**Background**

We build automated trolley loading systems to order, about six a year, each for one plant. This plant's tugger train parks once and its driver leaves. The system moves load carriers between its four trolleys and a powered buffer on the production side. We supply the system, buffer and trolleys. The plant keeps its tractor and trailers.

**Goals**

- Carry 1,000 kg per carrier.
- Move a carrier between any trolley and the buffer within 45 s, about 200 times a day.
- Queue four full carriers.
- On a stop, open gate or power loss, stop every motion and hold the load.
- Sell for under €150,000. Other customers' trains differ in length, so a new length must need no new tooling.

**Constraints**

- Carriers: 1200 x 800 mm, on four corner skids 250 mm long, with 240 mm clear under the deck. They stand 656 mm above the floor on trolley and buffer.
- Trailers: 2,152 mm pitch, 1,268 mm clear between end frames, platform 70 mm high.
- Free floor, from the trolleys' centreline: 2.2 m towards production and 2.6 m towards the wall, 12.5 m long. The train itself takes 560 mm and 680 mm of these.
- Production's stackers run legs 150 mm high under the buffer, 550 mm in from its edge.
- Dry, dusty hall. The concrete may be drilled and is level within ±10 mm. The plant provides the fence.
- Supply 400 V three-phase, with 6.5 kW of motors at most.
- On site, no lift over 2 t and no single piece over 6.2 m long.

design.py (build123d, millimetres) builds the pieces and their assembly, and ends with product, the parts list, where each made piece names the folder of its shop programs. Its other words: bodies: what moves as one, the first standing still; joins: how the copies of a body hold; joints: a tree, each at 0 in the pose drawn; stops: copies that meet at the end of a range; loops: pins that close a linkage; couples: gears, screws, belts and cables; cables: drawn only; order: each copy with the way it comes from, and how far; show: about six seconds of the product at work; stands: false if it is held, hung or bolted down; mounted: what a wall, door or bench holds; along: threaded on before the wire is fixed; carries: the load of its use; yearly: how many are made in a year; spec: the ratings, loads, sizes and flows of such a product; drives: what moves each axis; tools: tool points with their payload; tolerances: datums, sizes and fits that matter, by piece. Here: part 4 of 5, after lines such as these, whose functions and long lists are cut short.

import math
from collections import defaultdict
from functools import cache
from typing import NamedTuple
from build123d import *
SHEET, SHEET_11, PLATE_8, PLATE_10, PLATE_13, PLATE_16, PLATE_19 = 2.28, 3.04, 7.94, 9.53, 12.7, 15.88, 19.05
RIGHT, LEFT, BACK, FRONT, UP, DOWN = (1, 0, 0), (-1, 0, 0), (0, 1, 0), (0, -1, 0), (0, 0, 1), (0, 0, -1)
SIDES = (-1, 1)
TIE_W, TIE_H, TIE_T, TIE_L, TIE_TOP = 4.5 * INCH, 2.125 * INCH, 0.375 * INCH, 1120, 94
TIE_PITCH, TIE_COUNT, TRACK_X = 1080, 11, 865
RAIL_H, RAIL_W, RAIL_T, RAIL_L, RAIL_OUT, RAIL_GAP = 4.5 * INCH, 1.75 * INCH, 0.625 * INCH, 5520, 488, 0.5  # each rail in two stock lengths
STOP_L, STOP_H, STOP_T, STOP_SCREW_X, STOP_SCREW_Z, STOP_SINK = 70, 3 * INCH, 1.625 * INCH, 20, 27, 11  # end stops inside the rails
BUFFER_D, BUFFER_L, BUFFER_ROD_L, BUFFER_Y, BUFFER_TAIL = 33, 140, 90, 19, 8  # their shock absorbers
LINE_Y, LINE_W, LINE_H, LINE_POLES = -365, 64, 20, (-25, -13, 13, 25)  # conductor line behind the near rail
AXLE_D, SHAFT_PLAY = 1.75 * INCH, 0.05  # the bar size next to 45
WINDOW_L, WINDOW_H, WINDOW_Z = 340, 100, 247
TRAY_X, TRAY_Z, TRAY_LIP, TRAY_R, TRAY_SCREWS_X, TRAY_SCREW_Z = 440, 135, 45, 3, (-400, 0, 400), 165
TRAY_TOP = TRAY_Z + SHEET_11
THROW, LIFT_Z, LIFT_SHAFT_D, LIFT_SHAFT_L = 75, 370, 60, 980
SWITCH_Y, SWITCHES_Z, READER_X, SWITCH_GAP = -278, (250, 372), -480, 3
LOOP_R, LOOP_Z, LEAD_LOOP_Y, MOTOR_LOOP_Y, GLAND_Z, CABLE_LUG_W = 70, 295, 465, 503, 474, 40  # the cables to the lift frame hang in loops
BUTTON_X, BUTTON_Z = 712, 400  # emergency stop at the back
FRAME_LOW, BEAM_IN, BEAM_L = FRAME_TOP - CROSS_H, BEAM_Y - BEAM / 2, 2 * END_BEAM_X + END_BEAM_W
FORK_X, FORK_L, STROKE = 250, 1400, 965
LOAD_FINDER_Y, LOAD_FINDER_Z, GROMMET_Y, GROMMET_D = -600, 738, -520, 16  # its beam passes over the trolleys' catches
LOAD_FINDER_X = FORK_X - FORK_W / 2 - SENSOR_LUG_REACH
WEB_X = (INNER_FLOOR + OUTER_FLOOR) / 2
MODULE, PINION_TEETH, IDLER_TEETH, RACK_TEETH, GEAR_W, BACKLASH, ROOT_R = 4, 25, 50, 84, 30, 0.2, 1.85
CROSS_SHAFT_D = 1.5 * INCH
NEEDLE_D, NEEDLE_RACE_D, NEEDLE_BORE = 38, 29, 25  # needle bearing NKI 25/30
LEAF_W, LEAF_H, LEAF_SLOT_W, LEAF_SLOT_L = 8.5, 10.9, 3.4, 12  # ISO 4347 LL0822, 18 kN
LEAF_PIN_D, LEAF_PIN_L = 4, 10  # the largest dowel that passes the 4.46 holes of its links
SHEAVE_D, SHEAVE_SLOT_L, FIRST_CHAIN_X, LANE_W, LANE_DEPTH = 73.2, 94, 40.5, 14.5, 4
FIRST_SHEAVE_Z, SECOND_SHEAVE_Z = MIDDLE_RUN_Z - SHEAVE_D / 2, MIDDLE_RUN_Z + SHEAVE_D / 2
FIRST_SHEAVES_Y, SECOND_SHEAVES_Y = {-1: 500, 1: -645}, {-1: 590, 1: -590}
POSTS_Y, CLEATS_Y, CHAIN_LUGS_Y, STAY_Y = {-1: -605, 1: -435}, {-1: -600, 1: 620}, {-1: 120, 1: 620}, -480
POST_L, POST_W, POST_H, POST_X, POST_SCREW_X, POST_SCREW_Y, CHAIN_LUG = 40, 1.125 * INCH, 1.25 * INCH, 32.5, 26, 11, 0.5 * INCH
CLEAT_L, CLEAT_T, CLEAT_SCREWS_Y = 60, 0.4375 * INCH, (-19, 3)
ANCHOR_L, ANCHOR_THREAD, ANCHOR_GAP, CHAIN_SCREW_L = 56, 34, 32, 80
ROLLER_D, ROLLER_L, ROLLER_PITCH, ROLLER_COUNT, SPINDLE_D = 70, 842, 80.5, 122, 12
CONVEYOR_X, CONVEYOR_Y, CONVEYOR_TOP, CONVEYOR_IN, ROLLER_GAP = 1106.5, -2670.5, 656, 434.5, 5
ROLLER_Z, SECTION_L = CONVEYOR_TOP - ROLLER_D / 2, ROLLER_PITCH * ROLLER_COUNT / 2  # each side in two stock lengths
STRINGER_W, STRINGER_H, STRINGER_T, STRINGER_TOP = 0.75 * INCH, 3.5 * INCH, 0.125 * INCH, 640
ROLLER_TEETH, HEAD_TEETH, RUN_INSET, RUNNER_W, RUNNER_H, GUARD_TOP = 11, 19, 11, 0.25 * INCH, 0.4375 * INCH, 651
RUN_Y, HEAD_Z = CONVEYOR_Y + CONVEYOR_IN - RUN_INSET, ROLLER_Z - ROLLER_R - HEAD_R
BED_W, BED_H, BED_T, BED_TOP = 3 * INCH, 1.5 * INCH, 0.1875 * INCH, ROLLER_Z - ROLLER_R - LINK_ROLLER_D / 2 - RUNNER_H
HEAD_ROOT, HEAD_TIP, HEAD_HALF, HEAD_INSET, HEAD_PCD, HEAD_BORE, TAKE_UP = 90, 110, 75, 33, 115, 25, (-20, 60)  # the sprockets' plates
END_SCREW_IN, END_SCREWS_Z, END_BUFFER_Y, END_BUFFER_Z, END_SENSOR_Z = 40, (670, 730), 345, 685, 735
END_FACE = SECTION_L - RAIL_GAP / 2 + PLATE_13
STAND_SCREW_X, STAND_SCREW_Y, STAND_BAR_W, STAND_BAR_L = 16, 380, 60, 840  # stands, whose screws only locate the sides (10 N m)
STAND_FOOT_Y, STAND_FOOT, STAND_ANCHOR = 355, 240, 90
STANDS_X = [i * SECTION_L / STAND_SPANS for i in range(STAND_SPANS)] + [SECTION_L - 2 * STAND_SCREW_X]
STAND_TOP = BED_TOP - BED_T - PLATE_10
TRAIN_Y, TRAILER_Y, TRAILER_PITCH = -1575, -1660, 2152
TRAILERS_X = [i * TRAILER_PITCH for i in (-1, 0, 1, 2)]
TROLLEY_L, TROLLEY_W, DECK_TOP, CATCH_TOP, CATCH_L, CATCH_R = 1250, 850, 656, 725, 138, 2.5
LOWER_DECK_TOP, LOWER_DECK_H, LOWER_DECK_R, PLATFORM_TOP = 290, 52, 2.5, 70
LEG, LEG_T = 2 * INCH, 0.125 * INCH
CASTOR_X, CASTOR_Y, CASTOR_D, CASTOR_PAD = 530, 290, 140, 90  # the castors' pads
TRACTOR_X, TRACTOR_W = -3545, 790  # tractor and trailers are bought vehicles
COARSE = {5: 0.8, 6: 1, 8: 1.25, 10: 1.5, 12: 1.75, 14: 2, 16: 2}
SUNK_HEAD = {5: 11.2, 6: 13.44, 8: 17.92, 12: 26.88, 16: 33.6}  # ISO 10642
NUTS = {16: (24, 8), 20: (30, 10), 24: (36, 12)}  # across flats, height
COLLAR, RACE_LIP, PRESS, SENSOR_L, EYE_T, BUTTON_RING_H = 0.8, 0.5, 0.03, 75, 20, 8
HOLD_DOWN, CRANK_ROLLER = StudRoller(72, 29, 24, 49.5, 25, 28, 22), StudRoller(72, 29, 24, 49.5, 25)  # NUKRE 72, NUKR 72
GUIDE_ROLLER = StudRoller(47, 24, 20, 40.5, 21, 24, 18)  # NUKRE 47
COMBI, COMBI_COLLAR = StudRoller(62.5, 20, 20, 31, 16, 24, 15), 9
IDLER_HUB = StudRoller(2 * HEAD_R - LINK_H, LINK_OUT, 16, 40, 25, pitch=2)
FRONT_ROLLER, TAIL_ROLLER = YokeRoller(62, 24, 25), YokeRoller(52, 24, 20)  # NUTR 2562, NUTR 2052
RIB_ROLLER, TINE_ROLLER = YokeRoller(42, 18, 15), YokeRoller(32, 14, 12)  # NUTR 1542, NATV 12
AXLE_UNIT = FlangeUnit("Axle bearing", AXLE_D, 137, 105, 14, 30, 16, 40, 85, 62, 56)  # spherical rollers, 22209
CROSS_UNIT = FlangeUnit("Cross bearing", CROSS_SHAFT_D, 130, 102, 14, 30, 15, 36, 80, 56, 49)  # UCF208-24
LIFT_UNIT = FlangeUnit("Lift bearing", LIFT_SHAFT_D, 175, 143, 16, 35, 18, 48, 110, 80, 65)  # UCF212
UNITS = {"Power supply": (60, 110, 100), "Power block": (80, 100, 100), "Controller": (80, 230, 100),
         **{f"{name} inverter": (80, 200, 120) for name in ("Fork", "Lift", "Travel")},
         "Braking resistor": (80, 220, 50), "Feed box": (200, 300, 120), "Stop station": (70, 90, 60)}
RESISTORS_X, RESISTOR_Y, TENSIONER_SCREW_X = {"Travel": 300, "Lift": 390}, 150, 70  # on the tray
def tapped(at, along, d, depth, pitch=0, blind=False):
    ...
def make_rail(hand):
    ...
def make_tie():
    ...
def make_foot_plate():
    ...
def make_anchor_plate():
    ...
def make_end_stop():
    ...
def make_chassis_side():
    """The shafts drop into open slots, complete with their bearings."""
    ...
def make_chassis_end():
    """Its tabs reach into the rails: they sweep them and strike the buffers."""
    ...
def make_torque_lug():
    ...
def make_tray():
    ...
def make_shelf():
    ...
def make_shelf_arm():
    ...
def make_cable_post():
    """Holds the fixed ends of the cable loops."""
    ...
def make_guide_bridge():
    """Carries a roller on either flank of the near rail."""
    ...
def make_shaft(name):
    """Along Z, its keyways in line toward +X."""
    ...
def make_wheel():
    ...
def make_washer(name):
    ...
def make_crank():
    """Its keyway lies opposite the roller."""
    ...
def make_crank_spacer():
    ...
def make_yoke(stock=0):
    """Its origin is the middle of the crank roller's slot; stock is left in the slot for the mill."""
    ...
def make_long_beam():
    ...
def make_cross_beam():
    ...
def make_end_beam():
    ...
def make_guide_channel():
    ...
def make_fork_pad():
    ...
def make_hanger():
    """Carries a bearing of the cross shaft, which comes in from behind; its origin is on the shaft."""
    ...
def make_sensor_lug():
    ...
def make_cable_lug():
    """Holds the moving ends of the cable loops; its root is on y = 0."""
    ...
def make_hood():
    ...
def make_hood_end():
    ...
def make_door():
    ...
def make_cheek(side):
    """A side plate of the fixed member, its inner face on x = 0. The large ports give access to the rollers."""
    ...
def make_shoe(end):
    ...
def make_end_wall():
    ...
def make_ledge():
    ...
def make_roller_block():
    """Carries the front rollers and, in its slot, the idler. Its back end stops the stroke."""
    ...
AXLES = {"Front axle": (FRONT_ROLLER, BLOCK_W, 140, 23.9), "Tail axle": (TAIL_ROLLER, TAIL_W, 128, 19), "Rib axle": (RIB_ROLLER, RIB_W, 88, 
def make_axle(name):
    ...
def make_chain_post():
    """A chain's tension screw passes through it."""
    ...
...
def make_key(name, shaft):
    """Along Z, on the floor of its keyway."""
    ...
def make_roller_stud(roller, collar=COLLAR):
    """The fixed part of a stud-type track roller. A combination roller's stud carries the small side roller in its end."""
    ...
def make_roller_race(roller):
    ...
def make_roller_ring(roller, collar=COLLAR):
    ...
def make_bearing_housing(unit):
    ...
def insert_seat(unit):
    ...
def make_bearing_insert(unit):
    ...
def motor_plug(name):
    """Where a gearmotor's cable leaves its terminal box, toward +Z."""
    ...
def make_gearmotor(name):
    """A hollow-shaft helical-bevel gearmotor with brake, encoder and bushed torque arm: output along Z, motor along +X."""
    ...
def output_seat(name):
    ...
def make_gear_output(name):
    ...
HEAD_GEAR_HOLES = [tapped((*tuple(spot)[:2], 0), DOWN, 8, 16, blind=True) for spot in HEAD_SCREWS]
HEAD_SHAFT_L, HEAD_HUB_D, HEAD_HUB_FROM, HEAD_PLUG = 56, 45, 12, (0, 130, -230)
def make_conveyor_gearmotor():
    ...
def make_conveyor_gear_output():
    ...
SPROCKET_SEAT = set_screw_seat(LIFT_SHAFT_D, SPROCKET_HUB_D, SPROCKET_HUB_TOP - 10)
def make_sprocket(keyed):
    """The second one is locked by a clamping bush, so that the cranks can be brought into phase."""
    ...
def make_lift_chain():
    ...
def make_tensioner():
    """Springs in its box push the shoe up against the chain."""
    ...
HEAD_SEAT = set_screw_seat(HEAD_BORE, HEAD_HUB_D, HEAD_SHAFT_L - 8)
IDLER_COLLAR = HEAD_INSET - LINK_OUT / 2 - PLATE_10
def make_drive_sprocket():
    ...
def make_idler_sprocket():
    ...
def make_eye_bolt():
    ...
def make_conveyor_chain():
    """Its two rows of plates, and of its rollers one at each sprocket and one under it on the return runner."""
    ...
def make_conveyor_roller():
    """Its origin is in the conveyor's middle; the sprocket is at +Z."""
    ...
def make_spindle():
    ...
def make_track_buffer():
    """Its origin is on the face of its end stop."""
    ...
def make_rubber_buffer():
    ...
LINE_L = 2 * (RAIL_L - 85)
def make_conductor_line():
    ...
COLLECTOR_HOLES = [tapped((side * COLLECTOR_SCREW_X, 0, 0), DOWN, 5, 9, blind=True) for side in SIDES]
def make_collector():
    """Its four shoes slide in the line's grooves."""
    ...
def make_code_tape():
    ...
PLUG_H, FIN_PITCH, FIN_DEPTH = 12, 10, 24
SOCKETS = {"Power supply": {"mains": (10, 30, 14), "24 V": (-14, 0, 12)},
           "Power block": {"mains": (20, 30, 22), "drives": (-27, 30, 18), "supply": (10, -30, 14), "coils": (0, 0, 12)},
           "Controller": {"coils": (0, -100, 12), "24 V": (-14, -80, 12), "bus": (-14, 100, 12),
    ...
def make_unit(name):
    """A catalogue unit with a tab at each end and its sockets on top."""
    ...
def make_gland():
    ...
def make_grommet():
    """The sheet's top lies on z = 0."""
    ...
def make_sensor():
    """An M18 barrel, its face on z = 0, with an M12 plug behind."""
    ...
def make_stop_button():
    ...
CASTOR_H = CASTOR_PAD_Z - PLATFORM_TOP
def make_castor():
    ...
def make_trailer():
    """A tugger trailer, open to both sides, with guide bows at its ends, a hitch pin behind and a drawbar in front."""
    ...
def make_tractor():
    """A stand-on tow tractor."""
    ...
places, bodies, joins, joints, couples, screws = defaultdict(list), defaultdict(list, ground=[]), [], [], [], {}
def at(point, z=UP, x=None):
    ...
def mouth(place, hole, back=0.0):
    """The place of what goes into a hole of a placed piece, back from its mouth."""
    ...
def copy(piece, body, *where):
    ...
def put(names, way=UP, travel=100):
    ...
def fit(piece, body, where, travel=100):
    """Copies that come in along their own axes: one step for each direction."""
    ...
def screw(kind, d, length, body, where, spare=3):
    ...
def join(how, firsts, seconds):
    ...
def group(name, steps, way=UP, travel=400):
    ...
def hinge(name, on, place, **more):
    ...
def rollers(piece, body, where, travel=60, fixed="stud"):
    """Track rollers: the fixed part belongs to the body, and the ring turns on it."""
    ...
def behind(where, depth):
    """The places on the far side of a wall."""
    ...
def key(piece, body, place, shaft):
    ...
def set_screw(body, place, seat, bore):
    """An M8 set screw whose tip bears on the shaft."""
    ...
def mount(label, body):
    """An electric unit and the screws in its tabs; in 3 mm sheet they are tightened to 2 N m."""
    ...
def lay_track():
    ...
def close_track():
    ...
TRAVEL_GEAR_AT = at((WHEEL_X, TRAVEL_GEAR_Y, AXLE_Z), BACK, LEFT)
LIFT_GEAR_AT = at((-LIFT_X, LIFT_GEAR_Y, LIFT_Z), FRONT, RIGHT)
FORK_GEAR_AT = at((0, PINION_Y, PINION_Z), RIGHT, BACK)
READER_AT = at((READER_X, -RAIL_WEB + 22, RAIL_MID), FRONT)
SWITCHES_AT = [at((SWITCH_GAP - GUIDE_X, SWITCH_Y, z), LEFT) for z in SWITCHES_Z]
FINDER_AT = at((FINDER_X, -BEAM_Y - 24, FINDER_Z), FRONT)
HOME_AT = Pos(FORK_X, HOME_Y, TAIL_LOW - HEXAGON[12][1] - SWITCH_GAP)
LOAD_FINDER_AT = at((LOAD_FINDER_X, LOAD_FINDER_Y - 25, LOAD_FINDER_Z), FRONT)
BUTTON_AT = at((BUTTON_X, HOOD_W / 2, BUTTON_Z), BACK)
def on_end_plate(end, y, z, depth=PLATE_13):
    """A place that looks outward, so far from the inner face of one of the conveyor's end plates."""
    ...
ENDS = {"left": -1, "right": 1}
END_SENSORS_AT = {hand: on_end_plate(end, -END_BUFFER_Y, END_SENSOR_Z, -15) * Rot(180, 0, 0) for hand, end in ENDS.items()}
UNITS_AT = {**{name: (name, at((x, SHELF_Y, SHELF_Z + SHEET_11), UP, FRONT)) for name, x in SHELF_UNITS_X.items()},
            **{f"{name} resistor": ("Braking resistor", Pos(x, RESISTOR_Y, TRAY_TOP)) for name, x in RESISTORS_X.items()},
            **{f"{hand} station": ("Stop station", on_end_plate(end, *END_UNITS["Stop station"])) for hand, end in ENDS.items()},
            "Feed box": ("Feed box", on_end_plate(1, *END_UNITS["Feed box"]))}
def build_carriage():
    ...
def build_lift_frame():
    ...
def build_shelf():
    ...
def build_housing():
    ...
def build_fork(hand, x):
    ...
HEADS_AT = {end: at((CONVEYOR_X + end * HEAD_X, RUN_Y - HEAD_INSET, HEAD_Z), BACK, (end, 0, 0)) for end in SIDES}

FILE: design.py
def conveyor_side(side, end):
    place = at((CONVEYOR_X + end * SECTION_L / 2, CONVEYOR_Y + side * CONVEYOR_IN, 0), UP, (-side, 0, 0))
    stringer, bed = copy("Stringer", "ground", place * Pos(0, 0, STRINGER_TOP)), copy("Bed angle", "ground", place * Pos(0, 0, BED_TOP))
    cap_x = CONVEYOR_X + end * (END_FACE - PLATE_13 / 2) + side * PLATE_13 / 2
    cap = copy("Stringer cap", "ground", at((cap_x, CONVEYOR_Y + side * CONVEYOR_OUT, 0), (-side, 0, 0), (0, -side, 0)))
    join("weld", stringer, bed + cap)  # the long seams are stitch welds, 40 in every 400
    steps = [put(stringer), put(bed, (0, -side, 0))]
    if side > 0:
        low = STRINGER_TOP - STRINGER_H - ANGLES["Return angle"][1]
        back = copy("Return angle", "ground", place * Pos(0, -2 * BED_T, low) * Rot(0, 180, 0))
        runners = copy("Runner", "ground", *(place * Pos(0, RUN_INSET, z) for z in (BED_TOP, low + BED_T)))
        guard = copy("Chain guard", "ground", place * Pos(0, 0, GUARD_TOP))
        join("weld", stringer, back + guard)
        joins.extend([runner, *carrier, "weld"] for runner, carrier in zip(runners, (bed, back)))
        steps += [put(back, DOWN), put(runners + guard, FRONT)]
    return group(f"conveyor side {len(places['Stringer'])}", [*steps, put(cap, (end, 0, 0))], (0, side, 0), 100)


def conveyor_end(hand):
    end = ENDS[hand]
    head, outward = HEADS_AT[end], (end, 0, 0)
    plate = copy("End plate", "ground", at((CONVEYOR_X + end * (END_FACE + PLATE_13 / 2) - PLATE_13 / 2, CONVEYOR_Y, 0), RIGHT, BACK))
    bracket = copy("Motor plate" if end > 0 else "Take-up plate", "ground", head)
    join("weld", plate, bracket)
    steps = [put(plate), put(bracket, outward)]
    if end > 0:
        hinge("conveyor", "ground", head)
        steps += [put(copy("Conveyor gearmotor", "ground", head) + copy("Conveyor gear output", "conveyor", head), FRONT, 70),
                  *screw("Cap screw", 8, 22, "ground", [mouth(head, hole, PLATE_10) for hole in HEAD_GEAR_HOLES]),
                  key("Sprocket key", "conveyor", head * Pos(0, 0, HEAD_INSET), HEAD_BORE), *fit("Drive sprocket", "conveyor", [head]),
                  *set_screw("conveyor", head, HEAD_SEAT, HEAD_BORE), *mount("Feed box", "ground")]
    else:
        lug_at = head * at((HEAD_TIP, 0, -EYE_BOLT_T / 2), RIGHT, UP)
        join("weld", bracket, lug := copy("Take-up lug", "ground", lug_at))
        steps += [put(lug, outward), {"put": copy("Eye bolt", "ground", head * Pos(0, 0, -EYE_BOLT_T)), "path": [[55, 0, 0], [0, -60, 0]]},
                  *rollers("Idler sprocket", "ground", [head * Pos(0, 0, PLATE_10)]), *fit("Thin nut M16", "ground", behind([head], EYE_BOLT_T), 30),
                  *(step for i in range(2) for step in fit("Thin nut M16", "ground", [lug_at * Pos(0, 0, PLATE_13 + i * NUTS[16][1])], 50))]
    steps += [*fit("Carrier buffer", "ground", behind([on_end_plate(end, side * END_BUFFER_Y, END_BUFFER_Z) for side in SIDES], PLATE_13), 30),
              *fit("Carrier sensor", "ground", [END_SENSORS_AT[hand]]), *mount(f"{hand} station", "ground")]
    return [*group(f"{hand} conveyor end", steps, outward), *screw("Bolt", 12, 25, "ground", [on_end_plate(end, y, z) for y, z in END_SCREWS])]


def build_conveyor():
    stands = sorted({CONVEYOR_X + side * x for side in SIDES for x in STANDS_X})
    feet = copy("Stand foot", "ground", *(Pos(x, CONVEYOR_Y + STAND_FOOT_Y, 0) for x in stands))
    webs = copy("Stand web", "ground", *(at((x - PLATE_13 / 2, CONVEYOR_Y, 0), RIGHT, BACK) for x in stands))
    bars = copy("Stand bar", "ground", *(Pos(x, CONVEYOR_Y, STAND_TOP) for x in stands))
    joins.extend([web, other, "weld"] for web, *others in zip(webs, feet, bars) for other in others)
    near, far = ([*conveyor_side(side, -1), *conveyor_side(side, 1),
                  *screw("Cap screw", 8, 14, "ground", [at((x + i * STAND_SCREW_X, CONVEYOR_Y + side * STAND_SCREW_Y, STAND_TOP), DOWN) for x in stands for i in SIDES])]
                 for side in SIDES)
    steps, chain = [put(feet), put(webs), put(bars), *far], {"drive": "conveyor", "belt": "Conveyor chain-1"}
    for i in range(ROLLER_COUNT):
        place, name = at((CONVEYOR_X - SECTION_L + (i + 0.5) * ROLLER_PITCH, CONVEYOR_Y, ROLLER_Z), BACK, DOWN), f"roller {i + 1}"
        hinge(name, "ground", place)
        steps.append(put(copy("Spindle", "ground", place) + (roller := copy("Conveyor roller", name, place)), FRONT, 30))
        couples.append({"follows": name, "between": [*roller, "Drive sprocket-1"], **chain, "crossed": True})
    couples.append({"follows": "idler sprocket 1", "between": ["Idler sprocket-1", "Drive sprocket-1"], **chain})
    steps += [*near, *conveyor_end("left"), *conveyor_end("right"),
              {"put": copy("Conveyor chain", "ground", at((CONVEYOR_X, RUN_Y, HEAD_Z), FRONT, RIGHT)), "in_place": "wound"}]
    for head in HEADS_AT.values():
        steps += [*fit("Sprocket guard", "ground", [head * Pos(0, 0, GUARD_IN + SHEET)]), *screw("Cap screw", 5, 10, "ground", [mouth(head, hole, SHEET) for hole in HEAD_HOLES])]
    return steps


def park_train():
    corners = [(1, 1), (-1, 1), (-1, -1), (1, -1)]
    leg_x, leg_y, tube_z = (TROLLEY_L - LEG) / 2, (TROLLEY_W - LEG) / 2, DECK_TOP - SHEET - LEG / 2
    trailers = copy("Trailer", "ground", *(Pos(x, TRAILER_Y, 0) for x in TRAILERS_X))
    steps = [put([vehicle], UP, 500) for vehicle in (*reversed(trailers), *copy("Tractor", "ground", Pos(TRACTOR_X, TRAILER_Y, 0)))]
    for number, (x, trailer) in enumerate(zip(TRAILERS_X, trailers), 1):
        base = Pos(x, TRAIN_Y, 0)
        under = [base * Pos(i * CASTOR_X, j * CASTOR_Y, PLATFORM_TOP + CASTOR_H) for i, j in corners]
        floor, plates = copy("Lower deck", "ground", base * Pos(0, 0, LOWER_DECK_TOP)), copy("Castor pad", "ground", *(
            place * at((0, 0, PLATE_16 * (i != j)), (0, 0, i * j), (i, 0, 0)) for place, (i, j) in zip(under, corners)))
        legs = copy("Leg", "ground", *(base * Pos(i * leg_x, j * leg_y, DECK_TOP - SHEET - TROLLEY_TUBES["Leg"] / 2) for i, j in corners))
        tubes = [*copy("Side tube", "ground", *(base * at((0, side * leg_y, tube_z), RIGHT) for side in SIDES)),
                 *copy("End tube", "ground", *(base * at((side * leg_x, 0, tube_z), BACK) for side in SIDES))]
        deck, castors = copy("Top deck", "ground", base * Pos(0, 0, DECK_TOP - SHEET)), copy("Castor", "ground", *under)
        catches = copy("Catch", "ground", *(base * Pos(i * TROLLEY_L / 2, j * TROLLEY_W / 2, DECK_TOP) * Rot(0, 0, 180 + 90 * k) for k, (i, j) in enumerate(corners)))
        join("weld", floor, legs)
        join("weld", deck, tubes + catches)
        for leg, plate, (i, j) in zip(legs, plates, corners):
            join("weld", [leg], [plate, tubes[j > 0], tubes[2 + (i > 0)]])
        join("rests", castors, [trailer])
        steps += group(f"trolley {number}", [put(floor), put(legs), put(plates, DOWN), put(tubes[:2]), put(tubes[2:]), put(deck), put(catches), put(castors, DOWN)])
    return steps


order = [*park_train(), *build_conveyor(), *lay_track(), *build_carriage(), *close_track(), *build_lift_frame(), *build_shelf(), *build_housing(),
         *build_fork("right", FORK_X), *build_fork("left", -FORK_X)]


# ---------------------------------------------------------------- chains and cables

def cable(d, *legs, radius=None, finish="black rubber"):
    """Each leg is a body and the corners that it carries; the corners are rounded, with a radius of their own if they have a fourth number."""
    corners = [(body, Vector(tuple(point)[:3]), *tuple(point)[3:]) for body, *points in legs for point in points]
    ways = [(b[1] - a[1]).normalized() for a, b in zip(corners, corners[1:])]
    through = [(*corners[0], ways[0])]
    for (body, point, *own), before, after in zip(corners[1:], ways, ways[1:]):
        reach = (*own, radius or 3.2 * d)[0] * math.tan(math.radians(before.get_angle(after)) / 2)
        through += [(body, point - before * reach, before), (body, point + after * reach, after)]
    through.append((*corners[-1], ways[-1]))
    return {"d": d, "finish": finish, "through": [[body, [round(v, 2) for v in point], [round(v, 4) for v in way]]
                                                  for i, (body, point, way) in enumerate(through) if i == 0 or (point - through[i - 1][1]).length > 0.5]}


def leaf_chains(hand, x):
    """LL0822. Each of the first two members carries a sheave at either end, whose chain ties the member below to the one above."""
    members = ["lift frame", *(f"{hand} {member}" for member in ("first member", "second member", "tine"))]
    to_anchor, to_cleat, chains = POST_L / 2 + ANCHOR_GAP + ANCHOR_L, CLEAT_L / 2, []
    for side in SIDES:
        stages = ((FIRST_CHAIN_X, FIRST_SHEAVES_Y[side], FIRST_SHEAVE_Z, POSTS_Y[side] - side * to_anchor, CLEATS_Y[side] - side * to_cleat),
                  (WEB_X, SECOND_SHEAVES_Y[side], SECOND_SHEAVE_Z, STAY_Y - side * to_cleat, CHAIN_LUGS_Y[side] - side * to_anchor))
        for i, (offset, y, z, below_y, above_y) in enumerate(stages):
            plane, turn, low, high = x + side * offset, y - (i + 1) * STROKE - side * SHEAVE_D / 2, z - SHEAVE_D / 2, z + SHEAVE_D / 2
            chains.append(cable(LEAF_W, (members[i], (plane, below_y - i * STROKE, low)), (members[i + 1], (plane, turn, low), (plane, turn, high)),
                                (members[i + 2], (plane, above_y - (i + 2) * STROKE, high)), radius=SHEAVE_D / 2, finish="blackened steel"))
    return chains


def socket(label, name, out=0):
    """A socket's mouth, or the point so far out from it."""
    unit, place = UNITS_AT[label]
    return (place * Pos(*SOCKETS[unit][name][:2], UNITS[unit][2] + PLUG_H + out)).position


def drop(label, name, z):
    """The last two corners of a cable that comes down into a socket from height z."""
    x, y, _ = socket(label, name)
    return (x, y, z), socket(label, name)


def jumper(d, start, end, z):
    return cable(d, ("carriage", *reversed(drop(*start, z)), *drop(*end, z)))


def lead(place, plug, length):
    """The first two corners of a cable that leaves a plug along -Z or +Z of its unit."""
    return (place * Pos(plug)).position, (place * Pos(plug) * Pos(0, 0, length)).position


def sensor_lead(place, length):
    return lead(place, (0, 0, -SENSOR_L), -length)


def to_shelf(d, start, x, z, lane_y, label, name):
    """From the chassis through its back window at x, up to height z, and along a lane over the units to a socket."""
    end_x = socket(label, name).X
    way = math.copysign(1, end_x - x)
    return cable(d, ("carriage", *start, (x, 370, WINDOW_Z), (x, 475, WINDOW_Z), (x, 475, z), (x + way * 4 * d, lane_y, z), (end_x - way * 5 * d, lane_y, z), *drop(label, name, z)))


def lift_loop(d, start, y, z, inset, *finish):
    """Down through a gland of the lift frame, round a loop that hangs free, and up through a gland of the chassis."""
    x, low = LOOP_R - inset, LOOP_Z - LOOP_R + inset
    return cable(d, ("lift frame", *start, (-x, y, z), (-x, y, low, x), (x, y, low, x)), ("carriage", *finish))


def frame_lead(start, z, i, j, name):
    """One of the four leads that share a gland; i and j give its hole."""
    inset, y, x = i * 2.7, LEAD_LOOP_Y + j * 2.7, 25 + i * 2.7
    arch, level, lane = GLAND_Z + 29 - inset, 440 - j * 2.7, socket("Controller", name).Y + inset
    return lift_loop(5, start, y, z, inset, (LOOP_R - inset, y, arch), (x, y, arch), (x, y, level), (x, lane, level),
                     (socket("Controller", name).X + 18, lane, level), *drop("Controller", name, level))


def wire_shuttle():
    floor, high, low = TRAY_TOP + 8, GLAND_Z + 54, GLAND_Z + 26
    front, back, left, right = LEAD_LOOP_Y - 2.7, LEAD_LOOP_Y + 2.7, -LOOP_R - 2.7, -LOOP_R + 2.7
    fork_plug, fork_out = lead(FORK_GEAR_AT, motor_plug("Fork"), 63)
    travel_plug, travel_out = lead(TRAVEL_GEAR_AT, motor_plug("Travel"), 48)
    lift_plug, lift_out = lead(LIFT_GEAR_AT, motor_plug("Lift"), 48)
    down, up = (sensor_lead(place, length) for place, length in zip(SWITCHES_AT, (126, 146)))
    return [
        to_shelf(12, [(0, LINE_Y, TRAY_Z + 20), (0, LINE_Y, 200), (-145, -250, 200), (-145, -130, floor), (-145, 290, floor)], -145, 432, 545, "Power block", "mains"),
        jumper(10, ("Power block", "drives"), ("Fork inverter", "in"), 420),
        jumper(9, ("Fork inverter", "out"), ("Lift inverter", "in"), 420),
        jumper(9, ("Lift inverter", "out"), ("Travel inverter", "in"), 420),
        jumper(8, ("Power block", "supply"), ("Power supply", "mains"), 395),
        jumper(6, ("Power supply", "24 V"), ("Controller", "24 V"), 410),
        jumper(6, ("Controller", "coils"), ("Power block", "coils"), 392),
        jumper(6, ("Controller", "bus"), ("Fork inverter", "bus in"), 410),
        jumper(6, ("Fork inverter", "bus out"), ("Lift inverter", "bus in"), 410),
        jumper(6, ("Lift inverter", "bus out"), ("Travel inverter", "bus in"), 410),
        to_shelf(14, [travel_plug, travel_out, (*tuple(travel_out)[:2], floor), (148, travel_out.Y, floor), (148, 290, floor)], 148, 432, 568, "Travel inverter", "motor"),
        to_shelf(14, [lift_plug, lift_out, (*tuple(lift_out)[:2], floor), (125, 0, floor), (125, 290, floor)], 125, 450, 568, "Lift inverter", "motor"),
        *(to_shelf(8, [*reversed(drop(f"{name} resistor", "brake", z)), (x, RESISTOR_Y + 70, z)], x, 414, lane_y, f"{name} inverter", "brake")
          for name, z, x, lane_y in (("Travel", 228, 108, 540), ("Lift", 240, 97, 552))),
        to_shelf(5, [*sensor_lead(READER_AT, 45), (-104, -330, floor), (-104, 290, floor)], -104, 400, 550, "Controller", "reader"),
        to_shelf(5, [*down, (down[1].X, SWITCH_Y, 190), (-400, -300, floor), (-112, -300, floor), (-112, 290, floor)], -112, 400, 543, "Controller", "down"),
        to_shelf(5, [*up, (up[1].X, -270, 190), (-400, -270, floor), (-120, -270, floor), (-120, 290, floor)], -120, 400, 536, "Controller", "up"),
        lift_loop(14, [fork_plug, fork_out, (fork_out.X, -60, high), (fork_out.X, 340, high), (-170, 340, high), (-170, MOTOR_LOOP_Y, high)], MOTOR_LOOP_Y, high, 0,
                  (LOOP_R, MOTOR_LOOP_Y, high), *drop("Fork inverter", "motor", high)),
        frame_lead([*sensor_lead(FINDER_AT, 220), (-300, -300, low), (-300, front, low)], low, -1, -1, "finder"),
        frame_lead([*sensor_lead(LOAD_FINDER_AT, GROMMET_Y - LOAD_FINDER_AT.position.Y - SENSOR_L), (LOAD_FINDER_X, GROMMET_Y, 545), (LOAD_FINDER_X, 400, 545), (right, 400, 545)],
                   545, 1, -1, "load"),
        frame_lead([*sensor_lead(HOME_AT, HOME_AT.position.Z - SENSOR_L - low), (200, BEAM_IN - 4, low), (-30, BEAM_IN - 4, low), (-30, back, low)], low, 1, 1, "home"),
        frame_lead([*lead(BUTTON_AT, (0, 0, -45), -25), (BUTTON_X, 630, FRAME_LOW - 5), (-110, 630, FRAME_LOW - 5), (-110, 560, FRAME_LOW - 5), (-110, 560, low), (-110, back, low)],
                   low, -1, 1, "stop")]


def wire_conveyor():
    """The line's feed crosses the train's lane in a floor duct; the left end's leads run under the near bed angle."""
    line_end, duct_x, line_z = TRACK_X + LINE_L / 2, TRACK_X + RAIL_L + 95, TIE_TOP + LINE_H / 2
    feed, plug, motor = socket("Feed box", "line", 110), (HEADS_AT[1] * Pos(HEAD_PLUG)).position, socket("Feed box", "conveyor", 50)
    under_y = CONVEYOR_Y - (STAND_BAR_L / 2 + CONVEYOR_IN - BED_T) / 2
    leads = [
        cable(12, ("ground", socket("Feed box", "line"), feed, (feed.X, feed.Y, 6.5), (duct_x, feed.Y + 300, 6.5), (duct_x, LINE_Y, 6.5), (duct_x, LINE_Y, line_z), (line_end, LINE_Y, line_z))),
        cable(10, ("ground", socket("Feed box", "conveyor"), motor, (motor.X, motor.Y + 90, motor.Z), (motor.X, motor.Y + 90, plug.Z - 40), plug - Vector(0, 0, 40), plug)),
        cable(5, ("ground", socket("right station", "stop"), socket("right station", "stop", 90), socket("Feed box", "right stop", 30), socket("Feed box", "right stop"))),
        cable(5, ("ground", *sensor_lead(END_SENSORS_AT["right"], 115), socket("Feed box", "right sensor", 30), socket("Feed box", "right sensor")))]
    for name, (start, out), z in (("stop", (socket("left station", "stop"), socket("left station", "stop", 50)), STAND_TOP),
                                  ("sensor", sensor_lead(END_SENSORS_AT["left"], 30), STAND_TOP + 6)):
        end = socket("Feed box", f"left {name}", 45 if name == "stop" else 25)
        leads.append(cable(5, ("ground", start, out, (out.X, under_y, z), (end.X, under_y, z), end, socket("Feed box", f"left {name}"))))
    return leads

# 400 V 3~ 32 A: plant plug > feed box (isolator, fuses) > 5 x 4 mm2 > conductor line 40 A > collector > 4 x 4 mm2 > power block.
#   Power block > two safety contactors in series > 4 x 2.5 mm2, looped through the three inverters, 16 A at most.
#   Travel inverter 2.2 kW, 5.5 A (9 A peak) > hybrid cable > travel motor, its brake and its encoder; its chopper > a braking resistor.
#   Lift inverter 2.2 kW, 5.5 A (9 A peak) > hybrid cable > lift motor, brake and encoder; its chopper > the other resistor (1.8 kW for 2.4 s).
#   Fork inverter 1.5 kW, 4 A (6.5 A peak) > hybrid cable, through the lift's loop > fork motor, brake and absolute encoder.
#   Feed box > two safety contactors in series > its inverter 0.55 kW, 1.6 A > hybrid cable > conveyor motor and brake.
# 24 V DC 10 A on the shuttle: power block > power supply > controller > contactor coils, and the bus cable to the inverters' logic and brake outputs.
#   Controller inputs, each on an M12 cable: code reader (safe place and speed), lift down, lift up, forks home, trolley finder, load finder, stop button.
# 24 V DC 2 A in the feed box: its safety PLC > contactor coils and inverter.
#   Its inputs, each on an M12 cable: two stop stations, two carrier sensors, and the gate switch and light curtains of the plant's fence.
# The two PLCs are joined by a safe radio link. Any stop, the gate, a curtain or a lost link drops both pairs of contactors: all four drives
#   are cut and their brakes close. Over the same link the controller halts the conveyor before the forks go out.
cables = [*leaf_chains("right", FORK_X), *leaf_chains("left", -FORK_X), *wire_shuttle(), *wire_conveyor()]


# ---------------------------------------------------------------- what each piece is

S235, S355, DC01, C45, ALLOY, WEAR = "mild steel S235", "structural steel S355", "steel DC01", "steel C45", "alloy steel 42CrMo4", "wear steel 450 HB"
GREY, DARK_BLUE, BLUE, LIGHT_BLUE, BLACK, ORANGE = "#7c807a paint", "#00017c paint", "#0000e4 paint", "#35bbf3 paint", "#272c2b paint", "#e8a012 paint"
STANDARDS = {"Bolt": "ISO4017", "Cap screw": "ISO4762", "Sunk screw": "ISO10642", "Button screw": "ISO7380", "Set screw": "ISO4026", "Stud": "ROD"}


def made(material, finish, *names):
    return {name: {"folder": name.lower().replace(" ", "_").replace("-", "_"), "material": material, "finish": finish} for name in names}


def bought(name, catalogue, material, grams, finish, *threads, **more):
    return {name: {"bought": catalogue, "material": material, "grams": grams, "finish": finish, **({"threads": list(threads)} if threads else {}), **more}}


def male(d, pitch, top, tip):
    return {"male": True, "d": d, "pitch": pitch, "from": [0, 0, top], "to": [0, 0, tip]}


def female(hole):
    return {"male": False, "d": hole.d, "pitch": hole.pitch, "from": list(hole.at), "to": list(Vector(hole.at) + Vector(hole.along) * hole.depth)}


def track_roller(name, catalogue, roller, stud_grams, ring_grams):
    return {**bought(f"{name} stud", catalogue, "bearing steel 100Cr6", stud_grams, "steel", male(roller.thread, roller.pitch, roller.threaded - roller.shank, -roller.shank)),
            **bought(name, catalogue, "bearing steel 100Cr6", ring_grams, "steel")}


def yoke_roller(name, catalogue, race_grams, ring_grams):
    return {**bought(f"{name} race", catalogue, "bearing steel 100Cr6", race_grams, "steel"), **bought(name, catalogue, "bearing steel 100Cr6", ring_grams, "steel")}


def flange_unit(unit, catalogue, housing_grams, insert_grams):
    return {**bought(f"{unit.name} housing", catalogue, "cast iron", housing_grams, "#2f4f3f paint"),
            **bought(f"{unit.name} insert", catalogue, "bearing steel 100Cr6", insert_grams, "steel", female(insert_seat(unit)))}


def geared_motor(name, catalogue, case_grams, output_grams):
    return {**bought(f"{name} gearmotor", catalogue, "cast iron", case_grams, "#55606a paint"),
            **bought(f"{name} gear output", catalogue, "steel", output_grams, "steel", female(output_seat(name)))}


def sensor(name, catalogue):
    return bought(name, catalogue, "brass", 75, "nickel", male(18, 1, 0, 12 - SENSOR_L))


def fastener(kind, d, length):
    if (kind, d) == ("Sunk screw", 16):
        return {"bought": f"countersunk socket screw M16 x {length}, 10.9", "material": "steel", "grams": 75, "finish": "blackened steel",
                "threads": [male(d, COARSE[d], (d - SUNK_HEAD[d]) / 2, -length)]}
    return {"bought": f"{STANDARDS[kind]} M{d}x{length}"}


HEAD_MOTOR = "helical geared motor 400 V 0.55 kW, 40 rpm, flange mounted, brake"
HEAD_ROLLER = "conveyor roller 70 x 2 x 842 with ball bearings, sprocket 08B-1 of 11 teeth, 12 mm spindle"
pieces = {
    **made(S355, GREY, "Right-hand rail", "Left-hand rail", "End stop", "Anchor plate", "Tie"),
    **made(S235, GREY, "Foot plate"),
    **made(S355, DARK_BLUE, "Chassis side", "Chassis end", "Torque lug", "Guide bridge", "Long beam", "Cross beam", "End beam", "Guide channel",
           "Fork pad", "Hanger", "Sensor lug", "Shelf arm", "Cable post", "Cable lug"),
    **made(WEAR, DARK_BLUE, "Yoke"),
    **made(DC01, DARK_BLUE, "Hood", "Hood end", "Door"),
    **made(DC01, "zinc steel", "Tray", "Shelf"),
    **made(S235, "zinc steel", "End washer", "Roller washer", "Crank spacer"),
    **made(C45, "oiled steel", "Cross shaft", "Crank"),
    **made(ALLOY, "oiled steel", "Drive axle", "Idle axle", "Wheel", "Lift drive shaft", "Lift shaft", "Idler", "Pinion", "Rack", *AXLES),
    **made(S355, BLACK, "Left cheek", "Right cheek", "Front shoe", "Back shoe", "End wall", "Nose plate", "Tine", "Chain lug"),
    "Finder lug": {"folder": "sensor_lug", "material": S355, "finish": BLACK},
    **made(WEAR, BLACK, "Ledge"),
    **made(ALLOY, BLACK, "First member", "Rib", "Second member", "Tine pin"),
    **made(C45, "blackened steel", "Roller block", "Tail block", "Chain post", *CHAIN_ENDS, *SHEAVES),
    **made("acetal (POM)", "black plastic", *PADS),
    **made(S235, BLUE, "Stringer", *ANGLES, "Runner", "Stringer cap", "End plate", "Motor plate", "Take-up plate", "Take-up lug", "Stand web", "Stand bar", "Stand foot"),
    **made(DC01, BLUE, "Sprocket guard"),
    **made(DC01, LIGHT_BLUE, "Lower deck", "Top deck", "Catch"),
    **made(S235, LIGHT_BLUE, *TROLLEY_TUBES, "Castor pad"),
    **made(ALLOY, "oiled steel", "Idler pin"),
    **geared_motor("Travel", "helical-bevel geared motor 400 V 2.2 kW, i 15, 1 3/4 in hollow shaft, brake, encoder", 48000, 3500),
    **geared_motor("Lift", "helical-bevel geared motor 400 V 2.2 kW, i 115, 60 mm hollow shaft, brake, encoder", 82000, 7000),
    **geared_motor("Fork", "helical-bevel geared motor 400 V 1.5 kW, i 45, 1 1/2 in hollow shaft, slip clutch, brake, absolute encoder", 38000, 3200),
    **bought("Conveyor gearmotor", HEAD_MOTOR, "cast iron", 20000, "#55606a paint", *map(female, HEAD_GEAR_HOLES)),
    **bought("Conveyor gear output", HEAD_MOTOR, "steel", 500, "steel"),
    **flange_unit(AXLE_UNIT, "flange unit with spherical roller bearing 22209, 1 3/4 in bore, C0 98 kN", 2100, 1100),
    **flange_unit(CROSS_UNIT, "flange bearing unit UCF208-24", 1300, 600),
    **flange_unit(LIFT_UNIT, "flange bearing unit UCF212", 2900, 1500),
    **track_roller("Hold-down roller", "stud track roller NUKRE 72, eccentric collar", HOLD_DOWN, 540, 560),
    **track_roller("Crank roller", "stud track roller NUKR 72", CRANK_ROLLER, 500, 560),
    **track_roller("Guide roller", "stud track roller NUKRE 47, eccentric collar", GUIDE_ROLLER, 210, 190),
    **track_roller("Combination roller", "combination roller 62.5 with side roller, on an eccentric stud", COMBI, 360, 280),
    **track_roller("Idler sprocket", "idler sprocket 08B-1, 19 teeth, with ball bearing, on an M16 stud", IDLER_HUB, 450, 330),
    **yoke_roller("Front roller", "yoke track roller NUTR 2562, C 44 kN", 130, 320),
    **yoke_roller("Tail roller", "yoke track roller NUTR 2052, C 31 kN", 100, 220),
    **yoke_roller("Rib roller", "yoke track roller NUTR 1542, C 19 kN", 50, 110),
    **yoke_roller("Tine roller", "yoke track roller NATV 12 PP, C 9 kN", 25, 45),
    **bought("Front circlip", "circlip DIN 471 25 x 1.2", "spring steel", 2, "blackened steel", flexible=True),
    **bought("Tail circlip", "circlip DIN 471 20 x 1.2", "spring steel", 1.3, "blackened steel", flexible=True),
    **bought("Needle bearing", "needle bearing NKI 25/30 C3", "bearing steel 100Cr6", 85, "steel"),
    **bought("Needle bearing race", "needle bearing NKI 25/30 C3", "bearing steel 100Cr6", 40, "steel"),
    **bought("Sheave bush", "wrapped PTFE-lined bush 16 x 18 x 12", "phosphor bronze", 5, "bronze"),
    **bought("Web sheave bush", "wrapped PTFE-lined bush 12 x 14 x 9", "phosphor bronze", 3, "bronze"),
    **bought("Sheave pin", "bearing roller DIN 5402 12 x 15", "bearing steel 100Cr6", 13, "steel"),
    **bought("Screw retainer", "push-on retaining washer for M6 screws, 11 x 1.5", "PA6", 0.1, "white plastic"),
    **bought("Chain screw", f"socket cap screw M6 x {CHAIN_SCREW_L}, 12.9, fully threaded, with locking patch", "steel", 17, "blackened steel", male(6, COARSE[6], 0, -CHAIN_SCREW_L)),
    **bought("Pull dowel", "dowel pin with M6 puller thread, ISO 8735 12 x 32", "steel", 25, "steel"),
    **bought("Sprocket", "chain sprocket 16B-1, 20 teeth, bored 60 with keyway", "steel", 4000, "blackened steel", female(SPROCKET_SEAT)),
    **bought("Timing sprocket", "chain sprocket 16B-1, 20 teeth, with keyless clamping bush 60 x 90, 2200 N m", "steel", 5200, "blackened steel"),
    **bought("Lift chain", "roller chain 16B-1, 76 links", "steel", 5200, "blackened steel"),
    **bought("Chain tensioner", "sprung chain tensioner with polyethylene shoe for 16B-1, 60 travel", "steel", 1200, "zinc steel"),
    **bought("Conveyor chain", "roller chain 08B-1, 20.4 m", "steel", 14000, "blackened steel"),
    **bought("Drive sprocket", "chain sprocket 08B-1, 19 teeth, bored 25 with keyway", "steel", 700, "blackened steel", female(HEAD_SEAT)),
    **bought("Eye bolt", f"eye bolt DIN 444 M16 x {EYE_BOLT_L}, fully threaded", "steel", 290, "zinc steel",
             {**male(16, COARSE[16], 0, 0), "from": [EYE_BOLT_D, 0, EYE_BOLT_T / 2], "to": [EYE_BOLT_L, 0, EYE_BOLT_T / 2]}),
    **bought("Conveyor roller", HEAD_ROLLER, "steel", 3300, "#b4b2a4 zinc steel"),
    **bought("Spindle", HEAD_ROLLER, "steel", 780, "zinc steel"),
    **bought("Track buffer", "hydraulic safety shock absorber M33 x 1.5, stroke 75, 900 J", "steel", 900, "blackened steel",
             male(BUFFER_D, 1.5, BUFFER_L - BUFFER_TAIL - STOP_L, -STOP_L - BUFFER_TAIL)),
    **bought("Home buffer", "rubber buffer 40 x 45, M8 stud", "rubber", 80, "black rubber", male(8, COARSE[8], 0, -12)),
    **bought("Carrier buffer", "rubber buffer 40 x 45, M8 stud", "rubber", 80, "black rubber", male(8, COARSE[8], 0, -12)),
    **bought("Conductor line", "shrouded conductor line, 4 poles, 400 V 40 A", "PVC", 22000, "#73776f plastic"),
    **bought("Collector", "current collector, 4 sprung shoes, 400 V 40 A", "PA6", 300, "black plastic", *map(female, COLLECTOR_HOLES)),
    **bought("Code tape", "self-adhesive position code tape, 30 mm", "PET", 130, "#7c807a plastic"),
    **bought("Feed box", "feed box 400 V 32 A with isolator, fuses, 24 V supply, safety PLC with safe radio link, two safety contactors and 0.55 kW inverter", "steel", 7000, "light grey paint"),
    **bought("Stop station", "emergency stop station 24 V, two channels, M12 plug", "PC", 250, "#e8c012 plastic"),
    **bought("Power block", "power block 400 V 25 A with circuit breaker and two safety contactors, 24 V coils", "PC", 1100, "light grey plastic"),
    **bought("Power supply", "power supply 400 V to 24 V 10 A", "aluminium", 900, "aluminium"),
    **bought("Controller", "safety PLC 24 V with safe radio link, fieldbus and M12 inputs", "PC", 1400, "dark grey plastic"),
    **bought("Travel inverter", "frequency inverter 400 V 2.2 kW with safe torque off, brake output and chopper", "aluminium", 2000, "dark grey paint"),
    **bought("Lift inverter", "frequency inverter 400 V 2.2 kW with safe torque off, brake output and chopper", "aluminium", 2000, "dark grey paint"),
    **bought("Fork inverter", "frequency inverter 400 V 1.5 kW with safe torque off and brake output", "aluminium", 1900, "dark grey paint"),
    **bought("Braking resistor", "braking resistor 100 ohm 400 W with thermal switch", "aluminium", 1700, "aluminium"),
    **sensor("Lift switch", "inductive sensor M18 24 V, range 5, M12 plug"),
    **sensor("Home switch", "inductive sensor M18 24 V, range 5, M12 plug"),
    **sensor("Code reader", "safety position code reader M18 24 V, M12 plug"),
    **sensor("Trolley finder", "laser distance sensor M18 24 V, M12 plug"),
    **sensor("Load finder", "laser distance sensor M18 24 V, M12 plug"),
    **sensor("Carrier sensor", "laser distance sensor M18 24 V, M12 plug"),
    **bought("Motor cable gland", "cable gland M25 x 1.5", "brass", 55, "nickel", male(25, 1.5, 0, -8)),
    **bought("Lead gland", "cable gland M25 x 1.5 with insert for four leads", "brass", 55, "nickel", male(25, 1.5, 0, -8)),
    **bought("Grommet", "rubber grommet for a 16 hole", "rubber", 1.5, "black rubber"),
    **bought("Stop button", "emergency stop button 22 mm, 24 V, two channels", "PC", 60, "red plastic", male(22, 1, 0, -45)),
    **bought("Button ring", "fixing ring M22 x 1", "PA6", 3, "black plastic", female(tapped((0, 0, 0), UP, 22, BUTTON_RING_H, 1))),
    **bought("Castor", "castor 140 with M16 stem, 400 kg", "PA6", 1600, "light grey plastic", male(16, COARSE[16], 15, 0)),
    **bought("Trailer", "tugger trailer with trolley locks for a 1200 x 800 trolley, 1000 kg", "steel", 170000, ORANGE),
    **bought("Tractor", "stand-on tow tractor, 5 t", "steel", 1100000, ORANGE, prop=True),
    **bought("Wheel key", "parallel key 3/8 x 3/8 in, 56 long", C45, 38, "steel"),
    **bought("Gear key", "parallel key 3/8 x 3/8 in, 100 long", C45, 70, "steel"),
    **bought("Pinion key", "parallel key 3/8 x 3/8 in, 45 long", C45, 31, "steel"),
    **bought("Crank key", "parallel key DIN 6885 A 18 x 11 x 45", C45, 64, "steel"),
    **bought("Lift gear key", "parallel key DIN 6885 A 18 x 11 x 100", C45, 149, "steel"),
    **bought("Sprocket key", "parallel key DIN 6885 A 8 x 7 x 36", C45, 15, "steel"),
    **{name: {"bought": f"ISO2338 {name[4:]}"} for name in places if name.startswith("Pin 10x")},
    **bought("Pin 16x32", "hardened dowel pin ISO 8734 16 x 32", "bearing steel 100Cr6", 50, "steel"),
    **bought("Pin 16x40", "hardened dowel pin ISO 8734 16 x 40", "bearing steel 100Cr6", 62, "steel"),
    **{name: {"bought": f"ISO4035 {name[9:]}"} for name in places if name.startswith("Thin nut ")},
    **bought("Chain pin", f"hardened dowel pin ISO 8734 {LEAF_PIN_D} x {LEAF_PIN_L}", "bearing steel 100Cr6", 1, "steel"),
    **{name: fastener(*size) for name, size in screws.items()}}


def copies(name, piece):
    return [place * piece for place in places[name]]


if __name__ == "__main__":
    assembly = Compound(children=[
        *copies("Tractor", make_tractor()),  # Tractor
        *copies("Trailer", make_trailer()),  # Trailer
        *copies("Lower deck", make_lower_deck()),  # Lower deck
        *copies("Top deck", make_top_deck()),  # Top deck
        *copies("Castor pad", make_castor_pad()),  # Castor pad
        *copies("Castor", make_castor()),  # Castor
        *copies("Leg", make_trolley_tube("Leg")),  # Leg
        *copies("Side tube", make_trolley_tube("Side tube")),  # Side tube
        *copies("End tube", make_trolley_tube("End tube")),  # End tube
        *copies("Catch", make_catch()),  # Catch
        *copies("Stand foot", make_stand_foot()),  # Stand foot
        *copies("Stand web", make_stand_web()),  # Stand web
        *copies("Stand bar", make_stand_bar()),  # Stand bar
        *copies("Stringer", make_stringer()),  # Stringer
        *copies("Bed angle", make_angle("Bed angle")),  # Bed angle
        *copies("Return angle", make_angle("Return angle")),  # Return angle
        *copies("Chain guard", make_angle("Chain guard")),  # Chain guard
        *copies("Runner", make_runner()),  # Runner
        *copies("Stringer cap", make_stringer_cap()),  # Stringer cap
        *copies("End plate", make_end_plate()),  # End plate
        *copies("Take-up plate", make_head_plate(-1)),  # Take-up plate
        *copies("Take-up lug", make_take_up_lug()),  # Take-up lug
        *copies("Eye bolt", make_eye_bolt()),  # Eye bolt
        *copies("Motor plate", make_head_plate(1)),  # Motor plate
        *copies("Spindle", make_spindle()),  # Spindle
        *copies("Conveyor roller", make_conveyor_roller()),  # Conveyor roller
        *copies("Conveyor gearmotor", make_conveyor_gearmotor()),  # Conveyor gearmotor
        *copies("Conveyor gear output", make_conveyor_gear_output()),  # Conveyor gear output
        *copies("Drive sprocket", make_drive_sprocket()),  # Drive sprocket
        *copies("Idler sprocket stud", make_roller_stud(IDLER_HUB, IDLER_COLLAR)),  # Idler sprocket stud
        *copies("Idler sprocket", make_idler_sprocket()),  # Idler sprocket
        *copies("Conveyor chain", make_conveyor_chain()),  # Conveyor chain
        *copies("Sprocket guard", make_sprocket_guard()),  # Sprocket guard
        *copies("Carrier buffer", make_rubber_buffer()),  # Carrier buffer
        *copies("Carrier sensor", make_sensor()),  # Carrier sensor
        *copies("Stop station", make_unit("Stop station")),  # Stop station
        *copies("Feed box", make_unit("Feed box")),  # Feed box
        *copies("Tie", make_tie()),  # Tie
        *copies("Right-hand rail", make_rail(1)),  # Right-hand rail
        *copies("Left-hand rail", make_rail(-1)),  # Left-hand rail
        *copies("Foot plate", make_foot_plate()),  # Foot plate
        *copies("Anchor plate", make_anchor_plate()),  # Anchor plate
        *copies("Conductor line", make_conductor_line()),  # Conductor line
        *copies("Code tape", make_code_tape()),  # Code tape
        *copies("Chassis side", make_chassis_side()),  # Chassis side
        *copies("Chassis end", make_chassis_end()),  # Chassis end
        *copies("Torque lug", make_torque_lug()),  # Torque lug
        *copies("Shelf arm", make_shelf_arm()),  # Shelf arm
        *copies("Cable post", make_cable_post()),  # Cable post
        *copies("Lead gland", make_gland()),  # Lead gland
        *copies("Motor cable gland", make_gland()),  # Motor cable gland
        *copies("Tray", make_tray()),  # Tray
        *copies("Collector", make_collector()),  # Collector
        *copies("Shelf", make_shelf()),  # Shelf
        *copies("Power block", make_unit("Power block")),  # Power block
        *copies("Power supply", make_unit("Power supply")),  # Power supply
        *copies("Controller", make_unit("Controller")),  # Controller
        *copies("Lift inverter", make_unit("Lift inverter")),  # Lift inverter
        *copies("Fork inverter", make_unit("Fork inverter")),  # Fork inverter
        *copies("Travel inverter", make_unit("Travel inverter")),  # Travel inverter
        *copies("Braking resistor", make_unit("Braking resistor")),  # Braking resistor
        *copies("Lift switch", make_sensor()),  # Lift switch
        *copies("Code reader", make_sensor()),  # Code reader
        *copies("Hold-down roller", make_roller_ring(HOLD_DOWN)),  # Hold-down roller
        *copies("Hold-down roller stud", make_roller_stud(HOLD_DOWN)),  # Hold-down roller stud
        *copies("Roller washer", make_washer("Roller washer")),  # Roller washer
        *copies("Combination roller", make_roller_ring(COMBI, COMBI_COLLAR)),  # Combination roller
        *copies("Combination roller stud", make_roller_stud(COMBI, COMBI_COLLAR)),  # Combination roller stud
        *copies("Guide bridge", make_guide_bridge()),  # Guide bridge
        *copies("Guide roller", make_roller_ring(GUIDE_ROLLER)),  # Guide roller
        *copies("Guide roller stud", make_roller_stud(GUIDE_ROLLER)),  # Guide roller stud
        *copies("Idle axle", make_shaft("Idle axle")),  # Idle axle
        *copies("Axle bearing housing", make_bearing_housing(AXLE_UNIT)),  # Axle bearing housing
        *copies("Axle bearing insert", make_bearing_insert(AXLE_UNIT)),  # Axle bearing insert
        *copies("Wheel", make_wheel()),  # Wheel
        *copies("End washer", make_washer("End washer")),  # End washer
        *copies("Drive axle", make_shaft("Drive axle")),  # Drive axle
        *copies("Travel gearmotor", make_gearmotor("Travel")),  # Travel gearmotor
        *copies("Travel gear output", make_gear_output("Travel")),  # Travel gear output
        *copies("Lift drive shaft", make_shaft("Lift drive shaft")),  # Lift drive shaft
        *copies("Lift gearmotor", make_gearmotor("Lift")),  # Lift gearmotor
        *copies("Lift gear output", make_gear_output("Lift")),  # Lift gear output
        *copies("Sprocket", make_sprocket(True)),  # Sprocket
        *copies("Timing sprocket", make_sprocket(False)),  # Timing sprocket
        *copies("Lift bearing housing", make_bearing_housing(LIFT_UNIT)),  # Lift bearing housing
        *copies("Lift bearing insert", make_bearing_insert(LIFT_UNIT)),  # Lift bearing insert
        *copies("Crank spacer", make_crank_spacer()),  # Crank spacer
        *copies("Crank", make_crank()),  # Crank
        *copies("Lift shaft", make_shaft("Lift shaft")),  # Lift shaft
        *copies("Lift chain", make_lift_chain()),  # Lift chain
        *copies("Chain tensioner", make_tensioner()),  # Chain tensioner
        *copies("End stop", make_end_stop()),  # End stop
        *copies("Track buffer", make_track_buffer()),  # Track buffer
        *copies("Long beam", make_long_beam()),  # Long beam
        *copies("Cross beam", make_cross_beam()),  # Cross beam
        *copies("End beam", make_end_beam()),  # End beam
        *copies("Yoke", make_yoke()),  # Yoke
        *copies("Guide channel", make_guide_channel()),  # Guide channel
        *copies("Fork pad", make_fork_pad()),  # Fork pad
        *copies("Hanger", make_hanger()),  # Hanger
        *copies("Sensor lug", make_sensor_lug()),  # Sensor lug
        *copies("Cable lug", make_cable_lug()),  # Cable lug
        *copies("Cross shaft", make_shaft("Cross shaft")),  # Cross shaft
        *copies("Cross bearing housing", make_bearing_housing(CROSS_UNIT)),  # Cross bearing housing
        *copies("Cross bearing insert", make_bearing_insert(CROSS_UNIT)),  # Cross bearing insert
        *copies("Fork gearmotor", make_gearmotor("Fork")),  # Fork gearmotor
        *copies("Fork gear output", make_gear_output("Fork")),  # Fork gear output
        *copies("Pinion", make_pinion()),  # Pinion
        *copies("Trolley finder", make_sensor()),  # Trolley finder
        *copies("Home switch", make_sensor()),  # Home switch
        *copies("Crank roller", make_roller_ring(CRANK_ROLLER)),  # Crank roller
        *copies("Crank roller stud", make_roller_stud(CRANK_ROLLER)),  # Crank roller stud
        *copies("Hood", make_hood()),  # Hood
        *copies("Hood end", make_hood_end()),  # Hood end
        *copies("Grommet", make_grommet()),  # Grommet
        *copies("Stop button", make_stop_button()),  # Stop button
        *copies("Button ring", make_ring(22, 30, BUTTON_RING_H)),  # Button ring
        *copies("Door", make_door()),  # Door
        *copies("Front shoe", make_shoe(-1)),  # Front shoe
        *copies("Back shoe", make_shoe(1)),  # Back shoe
        *copies("End wall", make_end_wall()),  # End wall
        *copies("Left cheek", make_cheek(-1)),  # Left cheek
        *copies("Ledge", make_ledge()),  # Ledge
        *copies("Finder lug", make_sensor_lug()),  # Finder lug
        *copies("Load finder", make_sensor()),  # Load finder
        *copies("Side pad", make_pad("Side pad")),  # Side pad
        *copies("Right cheek", make_cheek(1)),  # Right cheek
        *copies("Roller block", make_roller_block()),  # Roller block
        *copies("Idler", make_idler()),  # Idler
        *copies("Needle bearing", make_ring(NEEDLE_RACE_D + 0.04, NEEDLE_D, GEAR_W)),  # Needle bearing
        *copies("Needle bearing race", make_ring(NEEDLE_BORE, NEEDLE_RACE_D, GEAR_W)),  # Needle bearing race
        *copies("Idler pin", make_idler_pin()),  # Idler pin
        *copies("Front roller", make_roller_ring(FRONT_ROLLER, RACE_LIP)),  # Front roller
        *copies("Front roller race", make_roller_race(FRONT_ROLLER)),  # Front roller race
        *copies("Front axle", make_axle("Front axle")),  # Front axle
        *copies("Front circlip", make_circlip("Front axle")),  # Front circlip
        *copies("Chain post", make_chain_post()),  # Chain post
        *copies("Tail block", make_tail_block()),  # Tail block
        *copies("Tail roller", make_roller_ring(TAIL_ROLLER, RACE_LIP)),  # Tail roller
        *copies("Tail roller race", make_roller_race(TAIL_ROLLER)),  # Tail roller race
        *copies("Tail axle", make_axle("Tail axle")),  # Tail axle
        *copies("Tail circlip", make_circlip("Tail axle")),  # Tail circlip
        *copies("Home buffer", make_rubber_buffer()),  # Home buffer
        *copies("First member", make_first_member()),  # First member
        *copies("Rib", make_rib()),  # Rib
        *copies("Rack", make_rack()),  # Rack
        *copies("Nose plate", make_nose_plate()),  # Nose plate
        *copies("Chain cleat", make_chain_end("Chain cleat")),  # Chain cleat
        *copies("Chain stay", make_chain_end("Chain stay")),  # Chain stay
        *copies("Chain anchor", make_chain_end("Chain anchor")),  # Chain anchor
        *copies("Chain pin", make_dowel(LEAF_PIN_D, LEAF_PIN_L)),  # Chain pin
        *copies("Chain screw", make_screw("Cap screw", 6, CHAIN_SCREW_L)),  # Chain screw
        *copies("Screw retainer", make_ring(5.9, 11, 1.5)),  # Screw retainer
        *copies("Rib roller", make_roller_ring(RIB_ROLLER, RACE_LIP)),  # Rib roller
        *copies("Rib roller race", make_roller_race(RIB_ROLLER)),  # Rib roller race
        *copies("Rib axle", make_axle("Rib axle")),  # Rib axle
        *copies("Groove pad", make_pad("Groove pad")),  # Groove pad
        *copies("Rib pad", make_pad("Rib pad")),  # Rib pad
        *copies("Top pad", make_pad("Top pad")),  # Top pad
        *copies("Roof pad", make_pad("Roof pad")),  # Roof pad
        *copies("Sheave", make_sheave("Sheave")),  # Sheave
        *copies("Web sheave", make_sheave("Web sheave")),  # Web sheave
        *copies("Sheave bush", make_bush("Sheave")),  # Sheave bush
        *copies("Web sheave bush", make_bush("Web sheave")),  # Web sheave bush
        *copies("Sheave pin", make_dowel(12, SHEAVE_PIN_L, 0.3)),  # Sheave pin
        *copies("Second member", make_second_member()),  # Second member
        *copies("Tine", make_tine()),  # Tine
        *copies("Tine roller", make_roller_ring(TINE_ROLLER, RACE_LIP)),  # Tine roller
        *copies("Tine roller race", make_roller_race(TINE_ROLLER)),  # Tine roller race
        *copies("Tine pin", make_tine_pin()),  # Tine pin
        *copies("Chain lug", make_chain_lug()),  # Chain lug
        *copies("Bolt M12x16", make_screw("Bolt", 12, 16)),  # Bolt M12x16
        *copies("Bolt M12x25", make_screw("Bolt", 12, 25)),  # Bolt M12x25
        *copies("Bolt M14x30", make_screw("Bolt", 14, 30)),  # Bolt M14x30
        *copies("Bolt M16x35", make_screw("Bolt", 16, 35)),  # Bolt M16x35
        *copies("Bolt M8x16", make_screw("Bolt", 8, 16)),  # Bolt M8x16
        *copies("Button screw M5x6", make_screw("Button screw", 5, 6)),  # Button screw M5x6
        *copies("Cap screw M10x45", make_screw("Cap screw", 10, 45)),  # Cap screw M10x45
        *copies("Cap screw M10x50", make_screw("Cap screw", 10, 50)),  # Cap screw M10x50
        *copies("Cap screw M12x25", make_screw("Cap screw", 12, 25)),  # Cap screw M12x25
        *copies("Cap screw M12x70", make_screw("Cap screw", 12, 70)),  # Cap screw M12x70
        *copies("Cap screw M16x80", make_screw("Cap screw", 16, 80)),  # Cap screw M16x80
        *copies("Cap screw M5x10", make_screw("Cap screw", 5, 10)),  # Cap screw M5x10
        *copies("Cap screw M5x6", make_screw("Cap screw", 5, 6)),  # Cap screw M5x6
        *copies("Cap screw M6x16", make_screw("Cap screw", 6, 16)),  # Cap screw M6x16
        *copies("Cap screw M8x14", make_screw("Cap screw", 8, 14)),  # Cap screw M8x14
        *copies("Cap screw M8x22", make_screw("Cap screw", 8, 22)),  # Cap screw M8x22
        *copies("Cap screw M8x45", make_screw("Cap screw", 8, 45)),  # Cap screw M8x45
        *copies("Wheel key", make_key("Wheel key", AXLE_D)),  # Wheel key
        *copies("Gear key", make_key("Gear key", AXLE_D)),  # Gear key
        *copies("Pinion key", make_key("Pinion key", CROSS_SHAFT_D)),  # Pinion key
        *copies("Crank key", make_key("Crank key", LIFT_SHAFT_D)),  # Crank key
        *copies("Lift gear key", make_key("Lift gear key", LIFT_SHAFT_D)),  # Lift gear key
        *copies("Sprocket key", make_key("Sprocket key", HEAD_BORE)),  # Sprocket key
        *copies("Pin 10x26", make_dowel(10, 26)),  # Pin 10x26
        *copies("Pin 10x40", make_dowel(10, 40)),  # Pin 10x40
        *copies("Pin 16x32", make_dowel(16, 32)),  # Pin 16x32
        *copies("Pull dowel", make_dowel(12, 32, puller=6)),  # Pull dowel
        *copies("Pin 16x40", make_dowel(16, 40)),  # Pin 16x40
        *copies("Set screw M8x10", make_screw("Set screw", 8, 10)),  # Set screw M8x10
        *copies("Stud M16x165", make_screw("Stud", 16, 165)),  # Stud M16x165
        *copies("Sunk screw M12x35", make_screw("Sunk screw", 12, 35)),  # Sunk screw M12x35
        *copies("Sunk screw M16x35", make_screw("Sunk screw", 16, 35)),  # Sunk screw M16x35
        *copies("Sunk screw M5x20", make_screw("Sunk screw", 5, 20)),  # Sunk screw M5x20
        *copies("Sunk screw M6x16", make_screw("Sunk screw", 6, 16)),  # Sunk screw M6x16
        *copies("Sunk screw M6x25", make_screw("Sunk screw", 6, 25)),  # Sunk screw M6x25
        *copies("Sunk screw M8x20", make_screw("Sunk screw", 8, 20)),  # Sunk screw M8x20
        *copies("Thin nut M16", make_nut(16)),  # Thin nut M16
        *copies("Thin nut M20x1.5", make_nut(20)),  # Thin nut M20x1.5
        *copies("Thin nut M24x1.5", make_nut(24)),  # Thin nut M24x1.5
    ])

TINE_LOAD = 500  # kg on each tine
